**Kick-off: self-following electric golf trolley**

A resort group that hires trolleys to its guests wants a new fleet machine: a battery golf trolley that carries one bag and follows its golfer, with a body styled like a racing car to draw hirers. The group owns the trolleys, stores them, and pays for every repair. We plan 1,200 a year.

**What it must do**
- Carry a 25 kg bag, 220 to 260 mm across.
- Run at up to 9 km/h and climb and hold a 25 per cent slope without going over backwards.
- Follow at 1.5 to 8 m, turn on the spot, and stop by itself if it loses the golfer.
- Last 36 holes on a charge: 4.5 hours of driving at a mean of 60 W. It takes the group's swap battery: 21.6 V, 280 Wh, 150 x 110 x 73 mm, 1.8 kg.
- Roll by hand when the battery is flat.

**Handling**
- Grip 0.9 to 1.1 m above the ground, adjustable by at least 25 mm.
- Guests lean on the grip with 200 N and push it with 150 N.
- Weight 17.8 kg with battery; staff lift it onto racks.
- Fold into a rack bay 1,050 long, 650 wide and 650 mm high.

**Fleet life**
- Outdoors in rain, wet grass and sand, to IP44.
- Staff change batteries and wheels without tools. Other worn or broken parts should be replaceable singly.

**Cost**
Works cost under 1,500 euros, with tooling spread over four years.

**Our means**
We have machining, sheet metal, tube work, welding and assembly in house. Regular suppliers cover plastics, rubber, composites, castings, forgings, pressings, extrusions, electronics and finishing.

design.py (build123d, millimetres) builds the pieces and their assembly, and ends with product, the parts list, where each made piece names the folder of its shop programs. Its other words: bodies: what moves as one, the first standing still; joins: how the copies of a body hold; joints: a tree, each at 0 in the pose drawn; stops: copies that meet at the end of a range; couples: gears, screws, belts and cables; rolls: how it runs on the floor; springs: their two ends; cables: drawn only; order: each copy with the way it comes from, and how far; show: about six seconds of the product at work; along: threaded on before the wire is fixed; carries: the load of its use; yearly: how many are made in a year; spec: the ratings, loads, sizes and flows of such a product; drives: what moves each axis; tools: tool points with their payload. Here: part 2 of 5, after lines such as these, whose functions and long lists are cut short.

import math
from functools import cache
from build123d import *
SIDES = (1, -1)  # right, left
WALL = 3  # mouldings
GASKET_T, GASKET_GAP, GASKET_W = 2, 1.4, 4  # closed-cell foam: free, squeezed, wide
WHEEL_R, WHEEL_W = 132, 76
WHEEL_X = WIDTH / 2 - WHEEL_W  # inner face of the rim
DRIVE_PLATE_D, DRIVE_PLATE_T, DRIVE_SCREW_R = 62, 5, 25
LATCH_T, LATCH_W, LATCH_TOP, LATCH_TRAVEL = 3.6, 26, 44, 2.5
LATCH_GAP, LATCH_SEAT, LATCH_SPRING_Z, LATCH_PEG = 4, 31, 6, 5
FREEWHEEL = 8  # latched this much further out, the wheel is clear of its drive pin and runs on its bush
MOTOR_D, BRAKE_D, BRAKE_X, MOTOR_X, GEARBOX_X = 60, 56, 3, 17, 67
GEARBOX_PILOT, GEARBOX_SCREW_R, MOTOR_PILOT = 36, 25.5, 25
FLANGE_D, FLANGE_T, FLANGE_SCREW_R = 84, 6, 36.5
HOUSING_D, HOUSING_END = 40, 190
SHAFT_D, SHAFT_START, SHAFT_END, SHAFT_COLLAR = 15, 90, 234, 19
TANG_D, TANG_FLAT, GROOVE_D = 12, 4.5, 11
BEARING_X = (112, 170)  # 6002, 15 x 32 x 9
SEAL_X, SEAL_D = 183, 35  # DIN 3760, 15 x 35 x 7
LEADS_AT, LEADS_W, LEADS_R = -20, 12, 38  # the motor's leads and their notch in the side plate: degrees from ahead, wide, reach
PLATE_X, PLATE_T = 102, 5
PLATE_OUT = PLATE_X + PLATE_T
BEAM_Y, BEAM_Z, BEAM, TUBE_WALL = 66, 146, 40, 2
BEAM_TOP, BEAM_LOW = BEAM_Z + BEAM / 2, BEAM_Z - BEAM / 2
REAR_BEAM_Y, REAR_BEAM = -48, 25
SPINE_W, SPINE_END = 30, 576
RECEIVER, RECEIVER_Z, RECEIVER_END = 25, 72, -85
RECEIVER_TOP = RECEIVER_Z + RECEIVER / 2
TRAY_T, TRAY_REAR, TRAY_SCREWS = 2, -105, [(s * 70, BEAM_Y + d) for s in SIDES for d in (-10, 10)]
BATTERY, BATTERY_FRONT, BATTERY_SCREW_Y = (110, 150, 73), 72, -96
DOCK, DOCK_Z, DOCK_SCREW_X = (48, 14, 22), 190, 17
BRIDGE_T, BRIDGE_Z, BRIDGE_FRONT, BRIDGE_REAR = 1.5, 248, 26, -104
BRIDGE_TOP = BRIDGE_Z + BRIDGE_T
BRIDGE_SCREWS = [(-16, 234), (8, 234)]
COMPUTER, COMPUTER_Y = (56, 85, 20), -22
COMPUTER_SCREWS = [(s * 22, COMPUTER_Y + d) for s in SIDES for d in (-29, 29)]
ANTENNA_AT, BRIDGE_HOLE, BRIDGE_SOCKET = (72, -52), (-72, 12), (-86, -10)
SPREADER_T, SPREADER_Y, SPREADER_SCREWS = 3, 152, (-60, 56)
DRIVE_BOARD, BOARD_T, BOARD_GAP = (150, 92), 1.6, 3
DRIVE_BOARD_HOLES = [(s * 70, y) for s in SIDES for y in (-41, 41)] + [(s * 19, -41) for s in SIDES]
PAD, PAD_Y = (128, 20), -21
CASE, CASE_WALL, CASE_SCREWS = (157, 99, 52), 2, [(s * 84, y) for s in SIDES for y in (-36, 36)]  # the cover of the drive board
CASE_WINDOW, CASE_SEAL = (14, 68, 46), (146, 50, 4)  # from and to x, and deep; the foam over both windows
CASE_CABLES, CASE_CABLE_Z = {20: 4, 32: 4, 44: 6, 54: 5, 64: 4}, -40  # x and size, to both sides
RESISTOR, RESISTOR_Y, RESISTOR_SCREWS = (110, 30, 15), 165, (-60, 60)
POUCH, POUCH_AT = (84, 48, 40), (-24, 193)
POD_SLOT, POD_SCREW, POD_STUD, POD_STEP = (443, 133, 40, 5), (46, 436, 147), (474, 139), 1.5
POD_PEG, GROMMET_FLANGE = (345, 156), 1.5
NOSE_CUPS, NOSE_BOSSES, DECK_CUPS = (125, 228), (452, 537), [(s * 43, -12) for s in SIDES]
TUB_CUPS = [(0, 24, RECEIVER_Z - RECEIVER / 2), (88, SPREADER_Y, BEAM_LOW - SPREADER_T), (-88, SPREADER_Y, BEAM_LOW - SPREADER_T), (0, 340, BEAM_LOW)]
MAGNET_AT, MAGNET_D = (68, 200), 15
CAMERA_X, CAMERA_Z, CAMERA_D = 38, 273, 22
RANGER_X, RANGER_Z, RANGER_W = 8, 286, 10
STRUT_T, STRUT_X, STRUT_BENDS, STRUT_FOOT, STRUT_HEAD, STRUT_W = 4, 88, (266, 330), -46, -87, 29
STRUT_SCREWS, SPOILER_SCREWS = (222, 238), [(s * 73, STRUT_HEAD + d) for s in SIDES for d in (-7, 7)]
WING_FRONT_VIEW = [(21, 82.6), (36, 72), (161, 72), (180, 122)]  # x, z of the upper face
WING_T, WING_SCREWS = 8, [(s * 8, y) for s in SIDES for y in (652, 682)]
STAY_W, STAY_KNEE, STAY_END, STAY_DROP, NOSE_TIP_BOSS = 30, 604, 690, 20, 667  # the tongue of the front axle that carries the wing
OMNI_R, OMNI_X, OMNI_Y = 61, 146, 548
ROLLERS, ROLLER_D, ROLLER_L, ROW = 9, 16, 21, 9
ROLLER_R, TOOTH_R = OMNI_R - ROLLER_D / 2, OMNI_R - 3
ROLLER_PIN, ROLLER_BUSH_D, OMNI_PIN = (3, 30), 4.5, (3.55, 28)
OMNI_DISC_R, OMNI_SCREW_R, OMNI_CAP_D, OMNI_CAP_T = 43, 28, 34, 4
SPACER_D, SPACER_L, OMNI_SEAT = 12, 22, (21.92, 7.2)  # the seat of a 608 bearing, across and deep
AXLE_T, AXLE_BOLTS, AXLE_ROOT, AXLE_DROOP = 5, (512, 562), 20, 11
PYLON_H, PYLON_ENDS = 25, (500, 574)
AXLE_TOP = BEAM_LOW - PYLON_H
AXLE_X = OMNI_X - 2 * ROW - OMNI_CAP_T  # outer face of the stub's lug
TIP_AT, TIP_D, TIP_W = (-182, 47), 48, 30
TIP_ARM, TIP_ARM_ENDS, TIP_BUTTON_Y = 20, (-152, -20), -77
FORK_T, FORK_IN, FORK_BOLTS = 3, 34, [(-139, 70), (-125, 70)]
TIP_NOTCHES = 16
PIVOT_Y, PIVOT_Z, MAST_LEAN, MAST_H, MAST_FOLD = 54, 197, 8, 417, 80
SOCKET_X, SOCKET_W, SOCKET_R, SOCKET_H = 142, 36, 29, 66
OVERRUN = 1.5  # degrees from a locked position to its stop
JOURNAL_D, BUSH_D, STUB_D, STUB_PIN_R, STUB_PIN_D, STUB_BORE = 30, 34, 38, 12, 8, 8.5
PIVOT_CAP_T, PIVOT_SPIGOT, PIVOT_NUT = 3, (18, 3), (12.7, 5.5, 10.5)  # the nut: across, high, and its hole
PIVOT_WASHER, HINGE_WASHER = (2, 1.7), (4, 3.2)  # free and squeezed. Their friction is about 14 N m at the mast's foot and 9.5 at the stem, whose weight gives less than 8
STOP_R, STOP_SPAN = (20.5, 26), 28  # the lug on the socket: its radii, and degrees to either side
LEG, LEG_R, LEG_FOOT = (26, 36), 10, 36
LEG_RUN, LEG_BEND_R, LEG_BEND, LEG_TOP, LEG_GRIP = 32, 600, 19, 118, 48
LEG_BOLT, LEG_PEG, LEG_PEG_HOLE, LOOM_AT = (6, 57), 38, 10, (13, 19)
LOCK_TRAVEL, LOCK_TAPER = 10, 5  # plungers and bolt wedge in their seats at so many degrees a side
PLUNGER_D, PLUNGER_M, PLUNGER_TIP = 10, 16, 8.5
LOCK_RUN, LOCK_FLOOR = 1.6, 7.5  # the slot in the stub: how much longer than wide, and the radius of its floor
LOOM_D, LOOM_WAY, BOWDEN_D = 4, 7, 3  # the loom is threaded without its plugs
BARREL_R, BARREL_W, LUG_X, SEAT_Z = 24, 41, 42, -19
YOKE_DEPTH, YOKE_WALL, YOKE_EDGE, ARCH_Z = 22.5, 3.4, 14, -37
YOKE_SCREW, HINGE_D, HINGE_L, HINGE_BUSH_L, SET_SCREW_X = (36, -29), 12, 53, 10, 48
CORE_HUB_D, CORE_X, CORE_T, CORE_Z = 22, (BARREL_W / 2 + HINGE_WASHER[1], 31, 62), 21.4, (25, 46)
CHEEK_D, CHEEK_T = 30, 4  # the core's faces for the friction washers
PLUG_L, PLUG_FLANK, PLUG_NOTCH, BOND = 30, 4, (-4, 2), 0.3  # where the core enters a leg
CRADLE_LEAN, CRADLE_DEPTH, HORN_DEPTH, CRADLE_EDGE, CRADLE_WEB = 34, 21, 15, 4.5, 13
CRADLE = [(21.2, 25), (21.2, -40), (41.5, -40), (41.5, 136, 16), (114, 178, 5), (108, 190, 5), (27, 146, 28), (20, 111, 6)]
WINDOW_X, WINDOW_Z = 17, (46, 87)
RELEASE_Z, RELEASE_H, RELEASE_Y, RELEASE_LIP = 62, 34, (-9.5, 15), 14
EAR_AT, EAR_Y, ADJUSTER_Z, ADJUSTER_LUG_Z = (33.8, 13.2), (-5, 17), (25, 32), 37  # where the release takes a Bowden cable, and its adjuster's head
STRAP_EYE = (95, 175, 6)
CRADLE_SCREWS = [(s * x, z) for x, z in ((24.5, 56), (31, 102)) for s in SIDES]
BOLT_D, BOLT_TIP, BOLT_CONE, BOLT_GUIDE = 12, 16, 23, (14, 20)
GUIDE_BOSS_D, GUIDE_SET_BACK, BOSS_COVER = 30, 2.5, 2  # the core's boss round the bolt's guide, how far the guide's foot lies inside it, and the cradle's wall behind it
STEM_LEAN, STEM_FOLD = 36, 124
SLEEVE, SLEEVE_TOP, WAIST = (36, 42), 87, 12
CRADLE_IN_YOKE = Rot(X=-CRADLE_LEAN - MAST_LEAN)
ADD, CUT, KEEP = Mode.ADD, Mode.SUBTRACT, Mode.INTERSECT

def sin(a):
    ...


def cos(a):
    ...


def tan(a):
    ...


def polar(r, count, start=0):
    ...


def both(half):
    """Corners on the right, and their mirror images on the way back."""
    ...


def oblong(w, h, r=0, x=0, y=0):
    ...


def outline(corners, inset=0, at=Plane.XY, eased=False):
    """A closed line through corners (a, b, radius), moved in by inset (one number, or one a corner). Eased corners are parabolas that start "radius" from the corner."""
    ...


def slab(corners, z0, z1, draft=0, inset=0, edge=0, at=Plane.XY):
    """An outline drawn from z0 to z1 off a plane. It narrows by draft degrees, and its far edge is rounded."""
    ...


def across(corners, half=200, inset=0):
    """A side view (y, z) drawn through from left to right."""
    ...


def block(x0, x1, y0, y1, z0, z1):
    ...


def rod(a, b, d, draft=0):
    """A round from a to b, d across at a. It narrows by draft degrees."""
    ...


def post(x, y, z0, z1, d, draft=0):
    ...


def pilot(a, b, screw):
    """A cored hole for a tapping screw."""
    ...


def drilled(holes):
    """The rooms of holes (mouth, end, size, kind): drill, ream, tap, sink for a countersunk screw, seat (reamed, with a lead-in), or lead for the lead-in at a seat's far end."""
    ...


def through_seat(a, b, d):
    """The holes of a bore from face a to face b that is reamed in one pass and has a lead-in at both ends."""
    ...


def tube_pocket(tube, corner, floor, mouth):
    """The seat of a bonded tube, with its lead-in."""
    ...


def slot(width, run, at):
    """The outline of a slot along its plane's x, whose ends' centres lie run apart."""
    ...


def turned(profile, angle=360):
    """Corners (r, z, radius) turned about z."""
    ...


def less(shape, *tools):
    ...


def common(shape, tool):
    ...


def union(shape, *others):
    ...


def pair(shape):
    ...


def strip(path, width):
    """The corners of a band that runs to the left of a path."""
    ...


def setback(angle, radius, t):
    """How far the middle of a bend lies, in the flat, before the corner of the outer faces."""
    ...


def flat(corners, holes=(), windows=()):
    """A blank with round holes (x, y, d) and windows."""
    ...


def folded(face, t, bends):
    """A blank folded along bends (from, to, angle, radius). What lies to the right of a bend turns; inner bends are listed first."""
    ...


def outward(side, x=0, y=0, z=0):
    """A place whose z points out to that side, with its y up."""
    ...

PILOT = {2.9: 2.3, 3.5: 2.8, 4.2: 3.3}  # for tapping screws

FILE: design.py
def make_wheel_latch():
    """The edge of its round hole lies in the shaft's groove until the button is pressed. With the wheel off, its foot hooks under two of the wheel's bosses."""
    boss = DRIVE_SCREW_R * cos(45)
    shoulder, hook = boss + 4.35 + LATCH_TRAVEL, -boss - 4.35 - 0.3
    with BuildPart() as latch:
        add(slab(both([(boss + 1, hook - 4.5, 2), (boss + 1, hook), (LATCH_W / 2, hook, 0.8), (LATCH_W / 2, shoulder), (boss + 2, shoulder), (boss + 2, shoulder + 5, 2), (10, shoulder + 8, 4), (10, LATCH_TOP, 2)]), 0, LATCH_T, 1))
        add(slab(oblong(19, 3.4, 1.5, 0, LATCH_TOP - 1.9), LATCH_T, 20, 0.5))
        add([slab(oblong(2, 7, 0.8, s * 4.6, LATCH_TOP - 5), LATCH_T, 15, 0.5) for s in SIDES])
        add(post(0, (SHAFT_D + 0.6 - GROOVE_D) / 2 - 0.05, 0, LATCH_T, SHAFT_D + 0.6), mode=CUT)
    return latch.part


# Drive: z runs outward from the centre plane


def housing_profile():
    face, bore = PLATE_OUT, 16
    outside = [(FLANGE_D / 2 - 0.5, face), (FLANGE_D / 2, face + 0.5), (FLANGE_D / 2, face + FLANGE_T), (HOUSING_D / 2, face + FLANGE_T), (HOUSING_D / 2, HOUSING_END - 0.5), (HOUSING_D / 2 - 0.5, HOUSING_END)]
    groove = BEARING_X[1] + 9  # DIN 472, 32 x 1.2
    inside = [(SEAL_D / 2 + 0.5, HOUSING_END), (SEAL_D / 2, HOUSING_END - 1), (SEAL_D / 2, SEAL_X), (bore + 0.5, SEAL_X), (bore, SEAL_X - 1), (bore, groove + 1.4), (16.85, groove + 1.4), (16.85, groove + 0.1), (bore, groove + 0.1), (bore, BEARING_X[0]), (13.5, BEARING_X[0]),
              (13.5, face + 2.2), (GEARBOX_PILOT / 2, face + 2.2), (GEARBOX_PILOT / 2, face + 0.5), (GEARBOX_PILOT / 2 + 0.5, face)]
    return outside + inside


def make_axle_housing():
    with BuildPart() as housing:
        add(turned(housing_profile()))
        with Locations((0, 0, PLATE_OUT + FLANGE_T)):
            with PolarLocations(FLANGE_SCREW_R, 4, 45):
                Hole(2.75, FLANGE_T)
            with PolarLocations(GEARBOX_SCREW_R, 4):
                Hole(2.75, FLANGE_T)
    return housing.part


PIN_X = WHEEL_X - LATCH_GAP - 3.7  # the cross pin lies in the drive plate's slot


def shaft_profile():
    r, seat = SHAFT_D / 2, TANG_D / 2 - 0.02
    grooves = [corner for z in (WHEEL_X, WHEEL_X + FREEWHEEL) for corner in ((r, z - LATCH_GAP), (GROOVE_D / 2, z - LATCH_GAP), (GROOVE_D / 2, z), (r, z))]
    return [(0, SHAFT_START), (seat - 0.6, SHAFT_START), (seat, SHAFT_START + 0.6), (seat, BEARING_X[0] - 1.5), (r - 0.5, BEARING_X[0] - 1.5), (r, BEARING_X[0] - 1), (r, BEARING_X[0] + 9),
            (SHAFT_COLLAR / 2, BEARING_X[0] + 9), (SHAFT_COLLAR / 2, BEARING_X[1]), (r, BEARING_X[1]), *grooves,
            (r, SHAFT_END - 3), (r - 2.5, SHAFT_END), (0, SHAFT_END)]


def make_wheel_shaft():
    with BuildPart() as shaft:
        add(turned(shaft_profile()))
        add(block(-8, 8, TANG_FLAT, 8, SHAFT_START, BEARING_X[0] - 2), mode=CUT)
        add(rod((-9, 0, PIN_X), (9, 0, PIN_X), 4.98), mode=CUT)
    return shaft.part


def gearbox_threads():
    outer = [(5, (x, y, PLATE_OUT), (x, y, PLATE_OUT - 12)) for x, y in polar(GEARBOX_SCREW_R, 4)]
    return outer + [(4, (x, y, GEARBOX_X), (x, y, GEARBOX_X + 12)) for x, y in polar(GEARBOX_SCREW_R, 4, 45)]


def make_gearbox():
    with BuildPart() as case:
        add([post(0, 0, GEARBOX_X, PLATE_OUT, MOTOR_D), post(0, 0, PLATE_OUT, PLATE_OUT + 2, GEARBOX_PILOT - 0.04)])
        add([post(0, 0, GEARBOX_X, 72, MOTOR_PILOT + 0.04), post(0, 0, 72, 92, 44), post(0, 0, 92, PLATE_OUT + 2, 24.1)], mode=CUT)
        add([rod(a, b, d) for d, a, b in gearbox_threads()], mode=CUT)
    return case.part


def motor_shaft(d, z0, z1):
    return less(post(0, 0, z0, z1, d), block(-5, 5, d / 2 - 0.8, 5, 72, z1))


def make_gearbox_sun():
    with BuildPart() as sun:
        add(post(0, 0, 72.2, 85.8, 15))
        add(motor_shaft(8.04, 72, 86), mode=CUT)
    return sun.part


def make_gearbox_carrier():
    with BuildPart() as carrier:
        add([post(0, 0, 72.2, 91.8, 43), post(0, 0, 91.8, PLATE_OUT + 2, 24)])
        add([post(0, 0, 72, 86, 15.2), less(post(0, 0, SHAFT_START - 1, PLATE_OUT + 2, TANG_D), block(-8, 8, TANG_FLAT + 0.03, 8, 80, 120))], mode=CUT)
    return carrier.part


def make_motor_stator():
    with BuildPart() as stator:
        add([post(0, 0, MOTOR_X, GEARBOX_X, MOTOR_D), post(0, 0, GEARBOX_X, GEARBOX_X + 2, MOTOR_PILOT)])
        add([post(0, 0, MOTOR_X, GEARBOX_X + 2, 8.1), post(0, 0, MOTOR_X + 7, GEARBOX_X - 7, 35)], mode=CUT)
        add([post(x, y, MOTOR_X, GEARBOX_X, 4.5) for x, y in polar(GEARBOX_SCREW_R, 4, 45)], mode=CUT)
    return stator.part


def make_motor_rotor():
    with BuildPart() as rotor:
        add([motor_shaft(8, BRAKE_X + 2, 85), post(0, 0, MOTOR_X + 7.2, GEARBOX_X - 7.2, 34)])
    return rotor.part


def make_motor_brake():
    with BuildPart() as brake:
        add(post(0, 0, BRAKE_X, MOTOR_X, BRAKE_D))
        add([post(0, 0, BRAKE_X + 1.5, MOTOR_X, 8.4), *[post(x, y, BRAKE_X, MOTOR_X, 8) for x, y in polar(GEARBOX_SCREW_R, 4, 45)]], mode=CUT)
    return brake.part


# Omni wheels: each row of rollers lies between two plates, at z = 0


def omni_room(wall):
    return post(0, 0, 0, ROW - wall, 2 * (OMNI_DISC_R - wall), 2)


def pin_grooves(grown=0):
    half = ROLLER_PIN[1] / 2 + 0.2 + grown
    return [rod((ROLLER_R, -half, 0), (ROLLER_R, half, 0), ROLLER_PIN[0] + 0.04 + 2 * grown).rotate(Axis.Z, 360 * k / ROLLERS) for k in range(ROLLERS)]


def omni_moulding():
    """Three of its six holes take screws, the others spring pins that keep all four plates in line."""
    half, root = ROLLER_L / 2 + 0.4, ROLLER_R - ROLLER_D / 2 - 1
    notch = [(TOOTH_R, -half, 1), (root, -half, 1), (root, half, 1), (TOOTH_R, half, 1)]
    rim = [(x * cos(a) - y * sin(a), x * sin(a) + y * cos(a), r) for a in range(0, 360, 360 // ROLLERS) for x, y, r in notch]
    with BuildPart() as plate:
        add([slab(rim, 0, 4.5, 1), turned([(0, 0), (OMNI_DISC_R, 0), (OMNI_DISC_R - 0.5, ROW, 2), (0, ROW)])])
        add(omni_room(2.6), mode=CUT)
        add([post(0, 0, 0, ROW - 1, 28, -1), *[post(x, y, 0, ROW - 1, 10.5, -1) for x, y in polar(OMNI_SCREW_R, 6)]])
        add([post(0, 0, 0, ROW, 17), post(0, 0, ROW, ROW - OMNI_SEAT[1] + 0.3, OMNI_SEAT[0] - 0.5, 1)], mode=CUT)
        for x, y in polar(OMNI_SCREW_R, 6):
            add([post(x, y, 0, ROW, OMNI_PIN[0]), slab(polar(3.3, 6), ROW - 4.2, ROW).translate((x, y, 0))], mode=CUT)
        add(pin_grooves(), mode=CUT)
    return plate.part


def make_omni_plate():
    with BuildPart() as plate:
        add(omni_moulding())
        add([post(0, 0, ROW - OMNI_SEAT[1], ROW, OMNI_SEAT[0]), *drilled([((0, 0, ROW), (0, 0, 0), OMNI_SEAT[0], "lead")])], mode=CUT)
    return plate.part


def make_roller():
    h, r, bore = ROLLER_L / 2, ROLLER_D / 2, ROLLER_BUSH_D / 2 - 0.04
    with BuildPart() as roller:
        with BuildSketch(Plane.XZ):
            with BuildLine():
                Polyline((r - 1, h), (bore, h), (bore, -h), (r - 1, -h))
                ThreePointArc((r - 1, -h), (r, 0), (r - 1, h))
            make_face()
        revolve(axis=Axis.Z)
    return roller.part


def cap_profile():
    r = OMNI_CAP_D / 2
    return [(4.1, 0), (6, 0), (6, 0.6), (r, 0.6), (r, OMNI_CAP_T - 1), (r - 1, OMNI_CAP_T), (4.1, OMNI_CAP_T)]


def make_omni_cap():
    with BuildPart() as cap:
        add(turned(cap_profile()))
    return cap.part


def make_spacer():
    with BuildPart() as spacer:
        with BuildSketch():
            Circle(SPACER_D / 2)
            Circle(4.1, mode=CUT)
        extrude(amount=SPACER_L)
    return spacer.part


def axle_blank():
    """Both wishbones and the wing's stay in one plate; the flat's z = 0 is its underside. The lower bag strap hooks into the wishbones' windows."""
    t, r, droop = AXLE_T, 1.5 * AXLE_T, AXLE_DROOP
    slight, square = setback(droop, r, t), setback(90 - droop, r, t)
    slant = (AXLE_X - AXLE_ROOT - slight) / cos(droop)
    knee = AXLE_ROOT + slant - slight - square
    stub = knee + AXLE_TOP - slant * sin(droop) - OMNI_R - square
    rear, front = AXLE_BOLTS[0] - 14, AXLE_BOLTS[1] + 36
    half = [(AXLE_ROOT + 4, rear, 0), (knee - 9, OMNI_Y - 19), (stub + 13, OMNI_Y - 19, 14), (stub + 13, OMNI_Y + 19, 14), (knee - 9, OMNI_Y + 19), (AXLE_ROOT + 4, front, 0)]
    fall, back = AXLE_TOP - t - WING_FRONT_VIEW[0][1], setback(STAY_DROP, r, t) - t / 2 * tan(STAY_DROP / 2)
    down, level = STAY_KNEE - back, STAY_KNEE + fall / sin(STAY_DROP) - 3 * back
    longer = level - back - STAY_KNEE - fall / tan(STAY_DROP)  # the flat, beyond both bends
    half += [(STAY_W / 2, front, 2), (STAY_W / 2, STAY_END + longer, 6)]
    windows = [[(s * 30, OMNI_Y - 23, 3), (s * 92, OMNI_Y, 2), (s * 30, OMNI_Y + 23, 3)] for s in SIDES]
    bends = [((s * x, OMNI_Y - s * 60), (s * x, OMNI_Y + s * 60), -a, r) for s in SIDES for x, a in ((AXLE_ROOT, droop), (knee, 90 - droop))]
    bends += [((STAY_W / 2 + 1, y), (-STAY_W / 2 - 1, y), a, r) for y, a in ((down, -STAY_DROP), (level, STAY_DROP))]
    return flat(both(half), [(0, NOSE_TIP_BOSS + longer, 5), *[(0, y, 8.5) for y in AXLE_BOLTS]], windows), bends


def axle_holes():
    """For the wheels' bolts and the wing's screws; drilled after bending."""
    z, stay = OMNI_R - AXLE_TOP + AXLE_T, WING_FRONT_VIEW[0][1] - AXLE_TOP + AXLE_T
    wheels = [((s * AXLE_X, OMNI_Y, z), (s * (AXLE_X - AXLE_T - 1), OMNI_Y, z), 8.2, "drill") for s in SIDES]
    return wheels + [((x, y, stay), (x, y, stay + AXLE_T + 2), 5, "tap") for x, y in WING_SCREWS]


def make_front_axle():
    face, bends = axle_blank()
    with BuildPart() as axle:
        add(folded(face, AXLE_T, bends))
        add(drilled(axle_holes()), mode=CUT)
    return axle.part


# Anti-tip wheel


def box_tube(w, h, length, r=3, wall=TUBE_WALL):
    return less(slab(oblong(w, h, r), 0, length), slab(oblong(w, h, r), 0, length, inset=wall))


def tip_arm_holes():
    """For the spring button and the fork's bolts."""
    h, rear = TIP_ARM / 2, TIP_ARM_ENDS[0]
    button = ((0, h, TIP_BUTTON_Y - rear), (0, h - TUBE_WALL - 1, TIP_BUTTON_Y - rear), 6.2, "drill")
    return [button, *[((h, RECEIVER_Z - z, y - rear), (-h - 1, RECEIVER_Z - z, y - rear), 5.5, "drill") for y, z in FORK_BOLTS]]


def make_anti_tip_arm():
    with BuildPart() as arm:
        add(box_tube(TIP_ARM, TIP_ARM, TIP_ARM_ENDS[1] - TIP_ARM_ENDS[0]))
        add(drilled(tip_arm_holes()), mode=CUT)
    return arm.part


FORK_TOP = RECEIVER_Z + TIP_ARM / 2  # underside of the fork's back


def fork_blank():
    t, (y, z) = FORK_T, TIP_AT
    bend = FORK_IN / 2 + t - setback(90, t, t)
    axle = bend + FORK_TOP + t - z - setback(90, t, t)
    rear, front = TIP_ARM_ENDS[0] - 12, TIP_ARM_ENDS[0] + 36
    half = [(bend + 6, rear), (axle - 1, y - 14, 9), (axle + 13, y - 1, 9), (bend + 20, front, 10), (bend + 5, front)]
    holes = [(s * (axle + z - up), at, d) for s in SIDES for at, up, d in ((y, z, 8.2), *[(*bolt, 5.5) for bolt in FORK_BOLTS])]
    return flat(both(half[:-1]), holes), [((s * bend, y + 20 - s * 60), (s * bend, y + 20 + s * 60), -90, t) for s in SIDES]


def make_anti_tip_fork():
    face, bends = fork_blank()
    with BuildPart() as fork:
        add(folded(face, FORK_T, bends))
    return fork.part


def tip_wheel_pockets(wall):
    h = TIP_W / 2
    return [turned([(4.2 + wall + 0.3, s * wall / 2), (TIP_D / 2 - wall - 2.5, s * wall / 2), (TIP_D / 2 - wall - 2, s * (h + 3)), (4.2 + wall, s * (h + 3))]) for s in SIDES]


def make_anti_tip_wheel():
    h, r = TIP_W / 2, TIP_D / 2
    with BuildPart() as wheel:
        add(turned([(4.2, -h - 1.6), (8, -h - 1.6), (8, -h), (r - 1, -h, 3), (r, 0, 100), (r - 1, h, 3), (8, h), (8, h + 1.6), (4.2, h + 1.6)]))
        add(tip_wheel_pockets(3.4), mode=CUT)
        for s in SIDES:
            notch = rod((r + 0.2, 0, s * 2), (r - 1, 0, s * (h + 1)), 2.8, -1)
            add([notch.rotate(Axis.Z, 360 * (k + 0.5 + s / 4) / TIP_NOTCHES) for k in range(TIP_NOTCHES)], mode=CUT)
    return wheel.part


def tip_axle_profile():
    h = FORK_IN / 2 + FORK_T
    return [(0, -h - 3.5), (3.5, -h - 3.5), (4, -h - 3), (4, -h - 0.95), (3, -h - 0.95), (3, -h - 0.2), (4, -h - 0.2), (4, h), (8, h), (8, h + 1.5), (7, h + 2.5), (0, h + 2.5)]


def make_anti_tip_axle():
    with BuildPart() as axle:
        add(turned(tip_axle_profile()))
    return axle.part


def make_spring_button():
    with BuildPart() as button:
        add(slab(strip([(4, 7.95), (-40, 7.95), (0, -7.4)], 0.5), -4, 4, at=Plane.YZ))
        add(turned([(0, 7.8), (3, 7.8), (3, 15, 2.5), (0, 15)]))
    return button.part


# Frame and what it carries


def stop_slot():
    """The lug of the mast's socket runs in it."""
    at = lambda radius, angle: Vector(PIVOT_Y + radius * cos(angle), PIVOT_Z + radius * sin(angle))
    a, b = -90 + MAST_LEAN + STOP_SPAN + OVERRUN, -90 + MAST_LEAN - MAST_FOLD - STOP_SPAN - OVERRUN
    i, o, m = STOP_R[0] - 1, STOP_R[1] + 1, (a + b) / 2
    return Wire([Edge.make_three_point_arc(at(o, a), at(o, m), at(o, b)), Edge.make_line(at(o, b), at(i, b)), Edge.make_three_point_arc(at(i, b), at(i, m), at(i, a)), Edge.make_line(at(i, a), at(o, a))])


def loom_slot(width=9):
    start = math.degrees(math.atan2(LOOM_AT[1], LOOM_AT[0])) + MAST_LEAN
    return arc_slot(math.hypot(*LOOM_AT), width, start + OVERRUN, start - MAST_FOLD - OVERRUN)


def arc_slot(r, w, a, b):
    at = lambda radius, angle: Vector(PIVOT_Y + radius * cos(angle), PIVOT_Z + radius * sin(angle))
    tip = lambda angle, way: at(r, angle) + Vector(-sin(angle), cos(angle)) * (way * w / 2)
    o, i, m = r + w / 2, r - w / 2, (a + b) / 2
    arcs = [(at(o, a), at(o, m), at(o, b)), (at(o, b), tip(b, -1), at(i, b)), (at(i, b), at(i, m), at(i, a)), (at(i, a), tip(a, 1), at(o, a))]
    return Wire([Edge.make_three_point_arc(*arc) for arc in arcs])


def motor_hole():
    """The motor goes through it from outside, its leads through the notch."""
    r, w = MOTOR_D / 2 + 0.5, LEADS_W / 2
    side = math.sqrt(r * r - w * w)
    notch = [(side, -w), (LEADS_R - w, -w), (LEADS_R, 0), (LEADS_R - w, w), (side, w)]
    edges = [Edge.make_line(*notch[:2]), Edge.make_three_point_arc(*notch[1:4]), Edge.make_line(*notch[3:]), Edge.make_three_point_arc(notch[4], (-r, 0), notch[0])]
    return Wire(edges).moved(Pos(0, WHEEL_R) * Rot(Z=LEADS_AT))


def side_plate_holes():
    """y, z, size and kind."""
    taps = [(y, WHEEL_R + z, 5) for y, z in polar(FLANGE_SCREW_R, 4, 45)] + [(STRUT_FOOT, z, 5) for z in STRUT_SCREWS]
    pivot = [(PIVOT_Y, PIVOT_Z, PIVOT_NUT[2]), *[(PIVOT_Y + y, PIVOT_Z + z, STUB_PIN_D) for y, z in polar(STUB_PIN_R, 2, MAST_LEAN)]]
    return [(*hole, "tap") for hole in taps] + [(*hole, "drill") for hole in pivot + [(y, z, 4.5) for y, z in BRIDGE_SCREWS]]


def side_plate_blank():
    rim = [(-66, 121, 8), (-36, 88, 26), (44, 88, 26), (92, 120, 8), (92, 230, 14), (34, 234, 10), (18, 247, 6), (-66, 247, 5)]
    return flat(rim, windows=[motor_hole(), stop_slot(), loom_slot()])


def make_side_plate():
    with BuildPart() as plate:
        extrude(side_plate_blank(), PLATE_T, dir=(0, 0, 1))
        add([post(y, z, 0, PLATE_T, d) for y, z, d, _ in side_plate_holes()], mode=CUT)
    return plate.part


def make_loom_liner():
    with BuildPart() as liner:
        extrude(Face(loom_slot(8.96), [loom_slot(6.6)]), PLATE_T, dir=(0, 0, 1))
    return liner.part


def wall_holes(holes):
    """Holes (mouth, way in, d) through one wall of a tube."""
    return [rod(Vector(p) - Vector(way), Vector(p) + Vector(way) * (TUBE_WALL + 1), d) for p, way, d in holes]


def crossmember_holes():
    return [((x, y, BEAM_TOP), (0, 0, -1), PILOT[4.2]) for x, y in TRAY_SCREWS]


def make_crossmember():
    with BuildPart() as beam:
        add(box_tube(BEAM, BEAM, 2 * PLATE_X).moved(outward(1, -PLATE_X, BEAM_Y, BEAM_Z)))
        add(wall_holes(crossmember_holes()), mode=CUT)
    return beam.part


def make_rear_crossmember():
    """With the front one it takes the wheels' overhang off the side plates; the battery's tray lies on both."""
    with BuildPart() as beam:
        add(box_tube(REAR_BEAM, BEAM, 2 * PLATE_X).moved(outward(1, -PLATE_X, REAR_BEAM_Y, BEAM_Z)))
    return beam.part


def spine_holes():
    top = [(y, PILOT[4.2]) for y in NOSE_CUPS] + [(y, 4.6) for y in NOSE_BOSSES]
    low = [(SPREADER_Y + d, PILOT[4.2]) for d in SPREADER_SCREWS] + [(TUB_CUPS[3][1], PILOT[4.2])] + [(y, 10) for y in NOSE_BOSSES]
    sides = [((s * SPINE_W / 2, *at), (-s, 0, 0), d) for s in SIDES for at, d in ((POD_SCREW[1:], PILOT[4.2]), (POD_PEG, 7))]
    sides += [((SPINE_W / 2, RESISTOR_Y + d, BEAM_Z), (-1, 0, 0), PILOT[4.2]) for d in RESISTOR_SCREWS]
    return [((0, y, BEAM_TOP), (0, 0, -1), d) for y, d in top] + [((0, y, BEAM_LOW), (0, 0, 1), d) for y, d in low] + sides


def forward(y, z):
    """A place whose z points forward, with its y down."""
    return Plane((0, y, z), x_dir=(1, 0, 0), z_dir=(0, 1, 0)).location


def make_spine():
    with BuildPart() as spine:
        add(box_tube(SPINE_W, BEAM, SPINE_END - BEAM_Y - BEAM / 2).moved(forward(BEAM_Y + BEAM / 2, BEAM_Z)))
        add(wall_holes(spine_holes()), mode=CUT)
    return spine.part


def pylon_holes():
    """For the axle's bolts, and for the driver of the nose's front screw."""
    y = NOSE_BOSSES[1]
    return [((0, y, AXLE_TOP), (0, y, BEAM_LOW + 1), 10, "drill"), *[((0, at, AXLE_TOP), (0, at, AXLE_TOP + 18), 8, "tap") for at in AXLE_BOLTS]]


def make_pylon():
    with BuildPart() as pylon:
        add(block(-SPINE_W / 2, SPINE_W / 2, *PYLON_ENDS, AXLE_TOP, BEAM_LOW))
        add(drilled(pylon_holes()), mode=CUT)
    return pylon.part


def tube_plug(w, h):
    with BuildPart() as plug:
        add([slab(oblong(w, h, 3), 0, 2, edge=1), slab(oblong(w, h, 3), 0, -7, inset=TUBE_WALL - 0.02)])
        add(slab(oblong(w, h, 5), 0, -7, inset=TUBE_WALL + 1.5), mode=CUT)
    return plug.part


def receiver_holes():
    return [((0, y, RECEIVER_Z - RECEIVER / 2), (0, 0, 1), d) for y, d in ((TIP_BUTTON_Y, 6.2), (TUB_CUPS[0][1], PILOT[4.2]))]


def make_receiver():
    """The socket of the anti-tip arm."""
    with BuildPart() as tube:
        add(box_tube(RECEIVER, RECEIVER, BEAM_Y + BEAM / 2 - RECEIVER_END).moved(forward(RECEIVER_END, RECEIVER_Z)))
        add(wall_holes(receiver_holes()), mode=CUT)
    return tube.part


def make_receiver_post():
    with BuildPart() as tube:
        add(box_tube(RECEIVER, BEAM, BEAM_LOW - RECEIVER_TOP))
    return tube.part


def gusset_blank():
    """From the post along the receiver, under the motors' brakes."""
    post_y, under = BEAM_Y - BEAM / 2, WHEEL_R - BRAKE_D / 2 - 2
    return flat([(-52, RECEIVER_TOP), (post_y, RECEIVER_TOP), (post_y, BEAM_LOW - 6), (18, under, 20), (-8, under, 40), (-52, RECEIVER_TOP + 5, 3)])


def make_gusset():
    with BuildPart() as gusset:
        extrude(gusset_blank(), PLATE_T, dir=(0, 0, 1))
    return gusset.part


DOCK_BACK = BATTERY_FRONT + 0.5 + DOCK[1]


def tray_blank():
    t, back = TRAY_T, setback(90, TRAY_T, TRAY_T)
    side, front = BATTERY[0] / 2 + 0.5 + t - back, DOCK_BACK + t - back
    half = [(side - 5, TRAY_REAR, 6), (side - 5, -76, 1), (side + 24, -76, 10), (side + 24, 38, 4), (side - 5, 38, 1), (side - 5, 44, 1), (82, 44, 4), (82, front - 3, 4), (34, front - 3), (34, front - 6, 1),
            (30, front - 6, 1), (30, front + 38, 4)]
    up = front + DOCK_Z - BEAM_TOP - back
    holes = [(x, y, 4.6) for x, y in TRAY_SCREWS] + [(s * DOCK_SCREW_X, up, 4.5) for s in SIDES] + [(0, up, 16), (0, BATTERY_SCREW_Y, 6.4)]
    bends = [((s * side, -19 - s * 58), (s * side, -19 + s * 58), 90, t) for s in SIDES] + [((31, front), (-31, front), 90, t)]
    return flat(both(half), holes), bends


def make_battery_tray():
    face, bends = tray_blank()
    with BuildPart() as tray:
        add(folded(face, TRAY_T, bends))
    return tray.part


BLADES = (-9, -3, 3, 9)


def make_battery():
    w, length, h = BATTERY
    with BuildPart() as pack:
        with Locations((0, -length / 2, h / 2)):
            Box(w, length, h)
        fillet(pack.edges(), 5)
        add([slab(oblong(30, 34, 5, 0, -length - 10), 0, 6), rod((34, -length, 32), (34, -length - 1.5, 32), 12)])  # its lug and its on/off key
        add(post(0, BATTERY_SCREW_Y - BATTERY_FRONT, 0, 6, 5.5), mode=CUT)
        add([block(x - 0.55, x + 0.55, -11, 0, 16, 28) for x in BLADES] + [block(-30, 30, -length, 12 - length, 50, 66)], mode=CUT)
    return pack.part


def make_battery_dock():
    w, t, h = DOCK
    with BuildPart() as dock:
        add([slab(oblong(w, h, 3), 0, t, at=Plane.XZ), *[block(x - 0.5, x + 0.5, -t - 10, -t, -5, 5) for x in BLADES]])
        add([rod((s * DOCK_SCREW_X, 0, 0), (s * DOCK_SCREW_X, -9, 0), 4) for s in SIDES], mode=CUT)
    return dock.part


CAMERA_SCREWS = [(s * CAMERA_X + d, CAMERA_Z) for s in SIDES for d in (-9, 9)]


def bridge_blank():
    t, back = BRIDGE_T, setback(90, BRIDGE_T, BRIDGE_T)
    side, rear = PLATE_X - back, BRIDGE_REAR + back
    tab, drop = MAGNET_AT[0], BRIDGE_Z - MAGNET_AT[1] + 10
    half = [(52, rear - 42, 10), (52, rear + 5, 1), (tab - 10, rear + 5, 1), (tab - 10, rear - drop, 6), (tab + 10, rear - drop, 6), (tab + 10, rear + 8), (side - 5, -70, 10), (side - 5, -28, 1), (side + 22, -28, 3), (side + 22, 18, 3),
            (side - 5, 18, 1), (side - 5, BRIDGE_FRONT, 3)]
    up = lambda z: rear - (z - BRIDGE_Z - back)
    holes = [(s * (side + BRIDGE_TOP - z - back), y, 5.4) for s in SIDES for y, z in BRIDGE_SCREWS] + [(x, y, 3.4) for x, y in COMPUTER_SCREWS] + [(x, y, 5.4) for x, y in DECK_CUPS]
    holes += [(x, up(z), 3.4) for x, z in CAMERA_SCREWS] + [(s * CAMERA_X, up(CAMERA_Z), 8) for s in SIDES] + [(0, up(RANGER_Z - 16), 8), (*BRIDGE_HOLE, 18), (*BRIDGE_SOCKET, 8.2)]
    bends = [((s * side, -5 - s * 24), (s * side, -5 + s * 24), -90, t) for s in SIDES] + [((x - 11, rear), (x + 11, rear), -90, t) for x in (-tab, tab)] + [((-53, rear), (53, rear), 90, t)]
    return flat(both(half), holes), bends


def make_bridge():
    face, bends = bridge_blank()
    with BuildPart() as bridge:
        add(folded(face, BRIDGE_T, bends))
    return bridge.part


def make_vision_computer():
    w, length, h = COMPUTER
    with BuildPart() as computer:
        add(slab(oblong(w, length, 3), 0, h))
        add([block(x - 1.5, x + 1.5, -length, length, h - 7, h) for x in range(-21, 22, 6)], mode=CUT)
        add([post(x, y - COMPUTER_Y, 0, 7, 3) for x, y in COMPUTER_SCREWS], mode=CUT)
    return computer.part


def make_camera():
    with BuildPart() as camera:
        add([slab(oblong(24, 24, 3), 0, 9), post(0, 0, 9, 21, 14)])
        add([post(d, 0, 0, 7, 3) for d in (-9, 9)], mode=CUT)
    return camera.part


def make_range_sensor():
    with BuildPart() as sensor:
        add([slab(oblong(30, 10, 2), 0, 12), *[post(s * RANGER_X, 0, 12, 17, 6) for s in SIDES]])
    return sensor.part


def make_antenna():
    with BuildPart() as antenna:
        add(slab(oblong(28, 36, 3), 0, 11, edge=2))
    return antenna.part


def spreader_blank():
    holes = [(0, d, 4.6) for d in SPREADER_SCREWS] + [(x, 0, PILOT[4.2]) for x, *_ in TUB_CUPS[1:3]]
    return flat(both([(14, -65, 4), (14, -54.5, 3), (97, -54.5, 8), (97, 63, 8)]), holes)


def make_heat_spreader():
    with BuildPart() as plate:
        extrude(spreader_blank(), SPREADER_T, dir=(0, 0, 1))
        add([post(x, y, 0, SPREADER_T, 3) for x, y in DRIVE_BOARD_HOLES + CASE_SCREWS], mode=CUT)
    return plate.part


def make_board(size, holes):
    with BuildPart() as board:
        with BuildSketch():
            RectangleRounded(*size, 3)
            with Locations(*holes):
                Circle(1.6, mode=CUT)
        extrude(amount=BOARD_T)
    return board.part


def make_drive_board():
    return make_board(DRIVE_BOARD, DRIVE_BOARD_HOLES)


def make_thermal_pad():
    with BuildPart() as pad:
        Box(*PAD, BOARD_GAP, align=(Align.CENTER, Align.CENTER, Align.MIN))
    return pad.part


CASE_RIM = oblong(*CASE[:2], 5)
CASE_REAR = Pos(0, -CASE[1] / 2, -GASKET_GAP) * Rot(X=91)  # on the cover's rear wall, at its rim; z points aft


def case_form(inset=0):
    return slab(CASE_RIM, -GASKET_GAP, inset - CASE[2], 1, inset)


def case_windows():
    x0, x1, depth = CASE_WINDOW
    return [slab(oblong(x1 - x0, 12, 0, s * (x0 + x1) / 2, -CASE[1] / 2), -depth, 0, -1) for s in SIDES]


def make_controller_cover():
    """It hangs under the heat spreader; its four feet set the gasket's squeeze."""
    with BuildPart() as cover:
        add(case_form())
        for x, y in CASE_SCREWS:
            add([slab(oblong(12, 10, 3, x - math.copysign(1, x), y), -GASKET_GAP, -GASKET_GAP - WALL, 1), post(x, y, -GASKET_GAP, 0, 8, 1)])
        add([case_form(CASE_WALL), *case_windows(), *[post(x, y, 0, -GASKET_GAP - WALL, 3.4) for x, y in CASE_SCREWS]], mode=CUT)
    return cover.part


def gasket_blank(rim):
    return Face(outline(rim), [outline(rim, GASKET_W)])


def make_controller_gasket():
    with BuildPart() as gasket:
        extrude(gasket_blank(CASE_RIM), GASKET_T, dir=(0, 0, 1))
    return gasket.part


def cable_seal_blank():
    """Each cable slides down a slit into its hole as the cover goes on."""
    w, h, _ = CASE_SEAL
    y = CASE_CABLE_Z + GASKET_GAP
    with BuildSketch() as blank:
        with Locations((0, GASKET_GAP)):
            Rectangle(w, h, align=(Align.CENTER, Align.MAX))
        for x, d in CASE_CABLES.items():
            with Locations((x, y), (-x, y)):
                Circle(d / 2, mode=CUT)
                Rectangle(0.5, h, align=(Align.CENTER, Align.MIN), mode=CUT)
    return blank.sketch.face()


def make_cable_seal():
    with BuildPart() as seal:
        extrude(cable_seal_blank(), CASE_SEAL[2], dir=(0, 0, 1))
    return seal.part


def make_braking_resistor():
    length, w, h = RESISTOR
    with BuildPart() as resistor:
        add([slab(oblong(length, w), 0, h, edge=2), slab(oblong(length + 22, w, 3), 0, 2)])
        add([post(x, 0, 0, 2, 4.6) for x in RESISTOR_SCREWS], mode=CUT)
    return resistor.part


def make_strap_pouch():
    with BuildPart() as pouch:
        add(slab(oblong(*POUCH[:2], 12), 0, POUCH[2], edge=8))
    return pouch.part

def make_loom_socket():
    """Its flange lies under z = 0, and the plug comes from below."""
    with BuildPart() as socket:
        add([post(0, 0, -2, 0, 12), post(0, 0, 0, 9, 8)])
        add(post(0, 0, -2, 5, 6.1), mode=CUT)
    return socket.part


# Mast: the sockets and legs have their origin on the pivot, and z up the mast


STUB_SHOULDER, STUB_END = (SOCKET_X + s * (SOCKET_W / 2 + PIVOT_WASHER[1]) for s in (-1, 1))


def stub_profile():
    r, journal, bore, recess, floor = STUB_D / 2, JOURNAL_D / 2 - 0.02, STUB_BORE / 2, PIVOT_SPIGOT[0] / 2 + 0.05, STUB_END - PIVOT_SPIGOT[1] - 0.3
    return [(bore, PLATE_OUT), (r - 0.5, PLATE_OUT), (r, PLATE_OUT + 0.5), (r, STUB_SHOULDER), (journal, STUB_SHOULDER), (journal, STUB_END - 1), (journal - 1, STUB_END),
            (recess + 0.5, STUB_END), (recess, STUB_END - 0.5), (recess, floor), (bore, floor)]


def stub_holes():
    """For the two spring pins that take the mast's moment into the side plate."""
    return [((x, y, PLATE_OUT), (x, y, PLATE_OUT + 11.5), STUB_PIN_D, "drill") for x, y in polar(STUB_PIN_R, 2)]


LOCK_ANGLES = (0, MAST_FOLD, -MAST_FOLD)  # upright, and folded for a left and for a right stub


def plunger_width(radius):
    """Of the plunger's cone and of its slot, so far from the pivot."""
    return PLUNGER_D - 2 * (JOURNAL_D / 2 - radius) * tan(LOCK_TAPER)


def lock_slot():
    """It stands on y; its long side lies along the stub, so that the plunger finds it wherever the socket sits."""
    return Solid.make_loft([slot(plunger_width(r), LOCK_RUN, Plane((0, r, SOCKET_X), x_dir=(0, 0, 1), z_dir=(0, 1, 0))) for r in (LOCK_FLOOR, JOURNAL_D / 2 + 1)], ruled=True)


def make_pivot_stub():
    """z runs outward, and y up the mast. One screw from outside draws cap and stub to the side plate."""
    slots = [lock_slot().rotate(Axis.Z, angle) for angle in LOCK_ANGLES]
    with BuildPart() as stub:
        add(turned(stub_profile()))
        add([*drilled(stub_holes()), *slots], mode=CUT)
    return stub.part


def pivot_cap_profile():
    (d, depth), r, bore, sink = PIVOT_SPIGOT, STUB_D / 2, STUB_BORE / 2, 1.12 * 8
    return [(bore, -depth), (d / 2 - 0.5, -depth), (d / 2, 0.5 - depth), (d / 2, 0), (r, 0), (r, PIVOT_CAP_T - 1), (r - 1, PIVOT_CAP_T), (sink, PIVOT_CAP_T), (bore, PIVOT_CAP_T - sink + bore)]


def make_pivot_cap():
    with BuildPart() as cap:
        add(turned(pivot_cap_profile()))
    return cap.part


def socket_casting():
    r = SOCKET_R
    side = [(-r, -r, r - 1), (r, -r, r - 1), (r, 12, 60), (23.5, SOCKET_H + 12, 9), (-23.5, SOCKET_H + 12, 9), (-r, 12, 60)]
    halves = [slab(side, 0, s * SOCKET_W / 2, 2, edge=5, at=Plane.YZ) for s in SIDES]
    inner, outer = STOP_R
    ray = lambda radius, angle, corner: (radius * sin(angle), -radius * cos(angle), corner)
    sector = [ray(inner, -STOP_SPAN, 1), ray(outer, -STOP_SPAN, 1), ray(outer / cos(STOP_SPAN), 0, outer - 2), ray(outer, STOP_SPAN, 1), ray(inner, STOP_SPAN, 1), ray(inner / cos(STOP_SPAN), 0, inner - 2)]
    root, face = 6 - SOCKET_W / 2, PLATE_OUT - SOCKET_X
    lug = slab(sector, root, face - PLATE_T + 1, 1.5, (face - root) * tan(1.5), at=Plane.YZ)
    return less(union(*halves, lug), slab([(-40, SOCKET_H), (40, SOCKET_H), (40, 99), (-40, 99)], -30, 30, at=Plane.YZ))


LOOM_BORE = ((-SOCKET_W / 2 - 4, -LOOM_AT[0], 16.5), (-1.5, -12.4, LEG_FOOT + 3))  # from the socket's inner face up into the leg


def socket_holes():
    w, (y, z) = SOCKET_W / 2, LEG_BOLT
    return [*through_seat((-w, 0, 0), (w, 0, 0), BUSH_D), ((0, 0, LEG_FOOT), (0, 0, BUSH_D / 2 - 6), PLUNGER_M, "tap"), ((w, y, z), (0, y, z), 5.3, "sink"), ((0, y, z), (-w - 2, y, z), 5, "tap"),
            (*LOOM_BORE, LOOM_WAY, "drill")]


def make_mast_socket():
    with BuildPart() as socket:
        add(socket_casting())
        add(tube_pocket(LEG, LEG_R, LEG_FOOT, SOCKET_H), mode=CUT)
        add(drilled(socket_holes()), mode=CUT)
    return socket.part


def leg_at(run):
    """The place on the right leg's upper straight, run below its end, in the mast's frame."""
    x = SOCKET_X - LEG_BEND_R * (1 - cos(LEG_BEND)) - (LEG_TOP - run) * sin(LEG_BEND)
    z = LEG_FOOT + LEG_RUN + LEG_BEND_R * sin(LEG_BEND) + (LEG_TOP - run) * cos(LEG_BEND)
    return Pos(x, 0, z) * Rot(Y=-LEG_BEND)


def make_leg():
    """The left leg is the right one turned half round."""
    y, z = LEG_BOLT
    section = Face(outline(oblong(*LEG, LEG_R)), [outline(oblong(*LEG, LEG_R), TUBE_WALL)])
    knee = LEG_FOOT + LEG_RUN
    with BuildPart() as leg:
        extrude(section.translate((SOCKET_X, 0, LEG_FOOT)), LEG_RUN, dir=(0, 0, 1))
        revolve(section.translate((SOCKET_X, 0, knee)), Axis((SOCKET_X - LEG_BEND_R, 0, knee), (0, -1, 0)), LEG_BEND)
        add(box_tube(*LEG, LEG_TOP, LEG_R).moved(leg_at(LEG_TOP)))
        add([rod((SOCKET_X - 20, y, z), (SOCKET_X + 20, y, z), 5.3), rod((0, -20, 0), (0, 20, 0), LEG_PEG_HOLE).moved(leg_at(LEG_PEG))], mode=CUT)
    return leg.part


PLUNGER_PIN_TOP, PLUNGER_TOP = LEG_FOOT + 2, LEG_FOOT + 16


def make_plunger_body():
    nose = BUSH_D / 2 + 0.2
    with BuildPart() as body:
        add([post(0, 0, nose, LEG_FOOT, PLUNGER_M), slab(polar(9.8, 6, 30), LEG_FOOT, LEG_FOOT + 6), post(0, 0, LEG_FOOT + 6, PLUNGER_TOP, 14)])
        add([post(0, 0, nose, PLUNGER_PIN_TOP + LOCK_TRAVEL + 0.5, PLUNGER_D + 0.02), post(0, 0, LEG_FOOT, PLUNGER_TOP, BOWDEN_D + 0.1)], mode=CUT)
    return body.part


def make_plunger_pin():
    with BuildPart() as pin:
        add(turned([(0, PLUNGER_TIP), (plunger_width(PLUNGER_TIP) / 2, PLUNGER_TIP, 0.7), (PLUNGER_D / 2, JOURNAL_D / 2), (PLUNGER_D / 2, PLUNGER_PIN_TOP), (0, PLUNGER_PIN_TOP)]))
    return pin.part


# Yoke and cradle: the origin lies on the stem's hinge. Each is a front (1) and a rear (-1) half round the cast core

LEG_END = Pos(0, 0, -MAST_H) * leg_at(0)


def in_yoke(run, x=0):
    p = (LEG_END * Pos(x, 0, -run)).position
    return p.X, p.Z


def core_bridge(grown=0):
    """The arch over the stem's barrel that guides the lock bolt, in the cradle's frame."""
    (inner, outer, _), (low, top), t = CORE_X, CORE_Z, CORE_T / 2 + grown
    half = [(inner, low, 2), (inner, 0), (outer, 0), (outer, top, 3)]
    return union(*[slab(both(half), 0, s * t, 0.7, -grown, at=Plane.XZ) for s in SIDES]) if grown else slab(both(half), -t, t, at=Plane.XZ)


def guide_boss(grown=0):
    """In the cradle's frame."""
    low, top = CORE_Z
    return post(0, 0, low - grown, top + grown, GUIDE_BOSS_D + 2 * grown)


def core_hub(grown=0):
    return rod((CORE_X[0], 0, 0), (CORE_X[2], 0, 0), CORE_HUB_D + 2 * grown)


def core_cheek(grown=0):
    return rod((BARREL_W / 2 if grown else CORE_X[0], 0, 0), (CORE_X[0] + CHEEK_T + grown, 0, 0), CHEEK_D + 2 * grown)


def adjuster_lug_side():
    """In the cradle's frame; its underside is level in the yoke's."""
    under = lambda y: (y, ADJUSTER_LUG_Z + (y - EAR_AT[1]) * tan(CRADLE_LEAN + MAST_LEAN))
    rear, front = EAR_AT[1] - 8, EAR_AT[1] + 4
    return [under(rear), under(front), (front, CORE_Z[1]), (rear, CORE_Z[1])]


def core_arm():
    """From the right hub down to the leg's end, and the plug in it. The loom passes its outer flank, a Bowden cable the notch in its front."""
    r, d, inset, (x, y) = CORE_HUB_D / 2, LEG[1] / 2, TUBE_WALL + BOND, PLUG_NOTCH
    taper = across([(r - 0.6, 3), (0.6 - r, 3), (-d - 1, -44), (-d - 1, -90), (d + 1, -90), (d + 1, -44)])
    flanks = less(block(inset - LEG[0] / 2, PLUG_FLANK, -30, 30, -PLUG_L, 60), block(-30, x, y, 30, -PLUG_L, 28))
    arm, plug = common(slab(oblong(*LEG, LEG_R), 0, 60), flanks), common(slab(oblong(*LEG, LEG_R), 0, -PLUG_L, inset=inset), flanks)
    return union(less(common(arm.moved(LEG_END), taper), block(CORE_X[2], 90, -d, d, -HINGE_D / 2 - 2, 10)), plug.moved(LEG_END))


def core_casting():
    lug = slab(adjuster_lug_side(), CORE_X[1] - 5, EAR_AT[0] + 4, at=Plane.YZ)
    return union(union(less(union(core_bridge(), guide_boss()), stem_seat()), *pair(lug)).moved(CRADLE_IN_YOKE), *pair(union(core_hub(), core_cheek(), core_arm())))


def core_holes():
    end, r, (x, y) = CORE_X[2], CORE_HUB_D / 2, EAR_AT
    down = lambda x, y, z: [tuple((CRADLE_IN_YOKE * Pos(x, y, at)).position) for at in (CORE_Z[1], z)]
    return [*through_seat((end, 0, 0), (-end, 0, 0), HINGE_D), (*down(0, 0, CORE_Z[0] - 2), BOLT_GUIDE[0], "seat"),
            *[hole for s in SIDES for hole in (((s * SET_SCREW_X, r + 1, 0), (s * SET_SCREW_X, HINGE_D / 2 - 2, 0), 5, "tap"), (*down(s * x, y, ADJUSTER_Z[1]), 4, "tap"))]]


def make_yoke_core():
    """It carries the handle's moment from the lock bolt into both legs."""
    with BuildPart() as core:
        add(core_casting())
        add(drilled(core_holes()), mode=CUT)
    return core.part


def folded_stem(grown=0):
    """The room that the stem's socket takes when it is folded."""
    room = slab(oblong(BARREL_W - 4, 70, 0, 0, 35), WAIST + grown, -30, -1, -grown, at=Plane.XZ)
    return room.rotate(Axis.X, STEM_LEAN - MAST_LEAN + STEM_FOLD + OVERRUN)


@cache
def yoke_form(side, inset=0):
    w = LEG[0] / 2 + YOKE_DEPTH - LEG[1] / 2
    half = [(*in_yoke(LEG_GRIP + 30, -w), 16), (*in_yoke(LEG_GRIP + 30, w), 16), (*in_yoke(-46, w), 60), (68, BARREL_R + 1, 17)]
    arch = [(44, ARCH_Z, 26)]
    solid = slab(both(arch + half), 0, -side * (YOKE_DEPTH - inset), 1, inset, YOKE_EDGE - inset, Plane.XZ)
    mouth = slab(oblong(80, 60, 0, 0, -30), 0, -side * 30, -0.6, -inset, at=Plane.XZ).moved(LEG_END * Pos(0, 0, -LEG_GRIP))
    lip = BARREL_W / 2 + 0.6
    recess = slab(both([(lip, -BARREL_R - 0.6), (lip, SEAT_Z), (LUG_X, SEAT_Z), (LUG_X, 50)]), 0, -side * 30, -0.6, -inset, at=Plane.XZ)
    crown = across([(-BARREL_R - 0.5, -200), (BARREL_R + 0.5, -200), (BARREL_R + 0.5, BARREL_R + 0.5, BARREL_R - 1), (-BARREL_R - 0.5, BARREL_R + 0.5, BARREL_R - 1)], inset=inset)
    return less(common(solid, crown), *pair(mouth), recess, *([folded_stem(inset)] if side < 0 else []))


def yoke_screws():
    """x, z, and where the head bears."""
    return [(s * x, z, seat) for (x, z), seat in ((in_yoke(LEG_PEG), YOKE_DEPTH - 2), (YOKE_SCREW, 4)) for s in SIDES]


def yoke_seats():
    """For the legs, the core, the Bowden cables and the folded stem. The legs are gripped fore and aft, and free to stand 0.5 further in or out."""
    leg = slab(oblong(LEG[0] + 1, LEG[1], LEG_R), -LEG_GRIP - 2, 0.5, inset=-0.05).moved(LEG_END)
    notch = block(2 - BARREL_W / 2, BARREL_W / 2 - 2, 0, 1.5, -BARREL_R - YOKE_WALL - 2, -BARREL_R)
    window = slab([(0, SEAT_Z + 0.5), (17, SEAT_Z + 1), (17, -5), (0, -4.5)], LUG_X - 1, LUG_X + 6, at=Plane.YZ)
    return [notch, *[half for seat in (leg, core_hub(BOND), window) for half in pair(seat)]]


def yoke_wells(grown=0):
    return [rod((x, seat - grown, z), (x, 30, z), 8.6 + 2 * grown, -0.6) for x, z, seat in yoke_screws()]


def make_yoke(side):
    ribs = [rod((YOKE_SCREW[0], 0, YOKE_SCREW[1]), (YOKE_SCREW[0], side * 30, YOKE_SCREW[1]), 14.2 if side > 0 else 8, -0.6),
            *[slab(oblong(44, 2.4), 0, -side * 30, -0.5, at=Plane.XZ).moved(LEG_END * Pos(0, 0, -run)) for run in (6, LEG_PEG)]]
    with BuildPart() as yoke:
        add(yoke_form(side))
        add(yoke_form(side, YOKE_WALL), mode=CUT)
        add([common(r, yoke_form(side, 2)) for rib in ribs for r in pair(rib)])
        add(yoke_seats(), mode=CUT)
        add([rod((x, side * (LEG[1] / 2 + 2), z), (x, 0, z), 8.98, 0.55) for x, z, _ in yoke_screws()[:2]])  # pegs through the legs
        if side > 0:
            add([*yoke_wells(), *[rod((x, 0, z), (x, 30, z), 4.9, 0.55) for x, z, _ in yoke_screws()]], mode=CUT)
        else:
            add([pilot((x, 0, z), (x, YOKE_WALL - YOKE_DEPTH, z), 4.2) for x, z, _ in yoke_screws()], mode=CUT)
    return yoke.part


def cradle_window(side, grown=0):
    return slab(oblong(2 * WINDOW_X, WINDOW_Z[1] - WINDOW_Z[0], 2, 0, sum(WINDOW_Z) / 2), 0, -side * 30, -1, -grown, at=Plane.XZ)


@cache
def cradle_form(side, inset=0):
    d, h, r = CRADLE_DEPTH, HORN_DEPTH, BARREL_R
    front = slab(both(CRADLE), 0, -side * 26, 0.6, inset, at=Plane.XZ)
    body = common(front, across([(-d, -50), (d, -50), (d, 116, 60), (h, 156, 60), (h, 200), (-h, 200), (-h, 156, 60), (-d, 116, 60)], 130, inset))
    if not inset:
        rim = [e for e in body.edges() if min(side * v.Y for v in e.vertices()) > h - 1 and max(v.Z for v in e.vertices()) > 30]
        body = body.fillet(CRADLE_EDGE, [e for e in rim if sum(abs(f.normal_at(e @ 0.5).Y) > 0.9 for f in body.faces() if e in f.edges()) == 1])
    lugs = common(front, rod((-50, 0, 0), (50, 0, 0), 2 * (r - inset)))
    seat = block(-50, 50, -40, 40, -60, SEAT_Z + inset).rotate(Axis.X, CRADLE_LEAN + MAST_LEAN)
    channel = slab(oblong(2 * WINDOW_X + 5, 140, 0, 0, 70), CRADLE_WEB - inset, 30, -1, -inset, at=Plane.XZ)
    return less(union(less(body, block(-50, 50, -40, 40, -60, 0)), lugs), cradle_window(side, inset), seat if side > 0 else channel, *([] if side > 0 else [stem_seat(inset)]))


def stem_seat(grown=0):
    """The stem's socket stops on cradle and core here."""
    return block(-BARREL_W / 2 + 1 - grown, BARREL_W / 2 - 1 + grown, -30, SLEEVE[1] / 2 + grown, 0, 70).rotate(Axis.X, CRADLE_LEAN + STEM_LEAN - OVERRUN)


def cradle_seats():
    """For the core, the release, the Bowden cables and the upper bag strap's hooks."""
    x, z, d = STRAP_EYE
    window = slab([(0, -4.5), (CRADLE_DEPTH - WALL - 0.1, -4), (CRADLE_DEPTH - WALL - 0.1, 13), (0, 13.5)], LUG_X - 6, LUG_X + 1, at=Plane.YZ)
    ear = block(WINDOW_X - 1, WINDOW_X + 5, EAR_Y[0] - 0.3, EAR_Y[1] + 0.3, RELEASE_Z - 0.6, RELEASE_Z + 4 + LOCK_TRAVEL)
    guides = [slab(oblong(2 * WINDOW_X + 0.2, WALL + 2, 0, 0, WINDOW_Z[1] + WALL / 2), 0, -y - math.copysign(0.25, y), 0.7, at=Plane.XZ) for y in RELEASE_Y]
    eyes = [rod((x, 0, z), (x, s * (HORN_DEPTH + 2), z), d + 0.3, 0.6) for s in SIDES]
    return [core_bridge(BOND), guide_boss(BOND), *guides, *[half for seat in (core_hub(BOND / 3), core_cheek(BOND), window, ear, *eyes) for half in pair(seat)]]


def boss_cover():
    """In the floor of the rear half's channel, under the window."""
    return less(common(guide_boss(BOND + BOSS_COVER), block(-30, 30, -30, 1 - CRADLE_WEB, 0, 60)), cradle_window(-1), stem_seat())


def cradle_wells(grown=0):
    return [rod((x, 3 - grown, z), (x, 30, z), 7 + 2 * grown, -0.6) for x, z in CRADLE_SCREWS]


def make_cradle(side):
    top = CRADLE[-1][1] - WALL
    ribs = [*[slab(oblong(12, 3, 0, s * (CORE_X[1] - 6), CORE_Z[1] + 1.6), 0, -side * 30, -0.55, at=Plane.XZ) for s in SIDES],
            *[slab(oblong(2.4, 3, 0, s * 8.4, top), 0, -side * 30, -0.5, at=Plane.XZ) for s in SIDES],
            *[rod((x, 0, z), (x, side * 30, z), 10 if side > 0 else 7, -0.6) for x, z in CRADLE_SCREWS],
            *pair(rod((STRAP_EYE[0], 0, STRAP_EYE[1]), (STRAP_EYE[0], side * 30, STRAP_EYE[1]), STRAP_EYE[2] + 2 * WALL - 0.6, -0.6))]
    with BuildPart() as cradle:
        add(cradle_form(side))
        add(cradle_form(side, WALL), mode=CUT)
        add([common(rib, cradle_form(side, 2)) for rib in ribs])
        if side < 0:
            add(boss_cover())
        add(cradle_seats(), mode=CUT)
        add([rod((x, 0, z), (x, 4, z), 3.9) if side > 0 else pilot((x, 0, z), (x, WALL + 0.4 - CRADLE_DEPTH, z), 3.5) for x, z in CRADLE_SCREWS], mode=CUT)
        if side > 0:
            add(cradle_wells(), mode=CUT)
    return cradle.part


def release_body():
    return oblong(2 * WINDOW_X - 0.6, RELEASE_Y[1] - RELEASE_Y[0], 3, 0, sum(RELEASE_Y) / 2)


def make_release():
    """Lifted by its lip with about 37 N, it draws the stem's bolt and both legs' cables; their nipples lie on its ears."""
    x, y = EAR_AT
    with BuildPart() as release:
        add(slab(release_body(), 0, RELEASE_H, 0.5))
        add(slab(oblong(2 * WINDOW_X - 1.4, 14, 4, 0, RELEASE_Y[1] + 3), 0, RELEASE_LIP, 1, edge=2.5))
        add(slab(oblong(2 * x + 7, EAR_Y[1] - EAR_Y[0], 1.5, 0, sum(EAR_Y) / 2), 0, 4, 1))
        add([slab(release_body(), RELEASE_H, 2.5, 0.5, 2.6), release_lip_pocket(), post(0, 0, 0, 3, 5.3)], mode=CUT)
        add([slab(oblong(1.6, 8, 0.7, s * x, y + 3.2), 0, 4) for s in SIDES], mode=CUT)
    return release.part


def release_lip_pocket():
    return slab(oblong(2 * WINDOW_X - 7, 7, 2, 0, RELEASE_Y[1] + 3.7), 0, RELEASE_LIP - 3, 1)


BOLT_THREAD = ((0, 0, RELEASE_Z), (0, 0, RELEASE_Z - 11), 5, "tap")


def bolt_radius(z):
    """Of the bolt, and of the taper bushes that it enters."""
    return BOLT_D / 2 - 0.01 - max(BOLT_CONE - z, 0) * tan(LOCK_TAPER)


def bolt_profile():
    return [(0, BOLT_TIP), (bolt_radius(BOLT_TIP) - 0.5, BOLT_TIP), *[(bolt_radius(z), z) for z in (BOLT_TIP + 0.5, BOLT_CONE, RELEASE_Z)], (0, RELEASE_Z)]
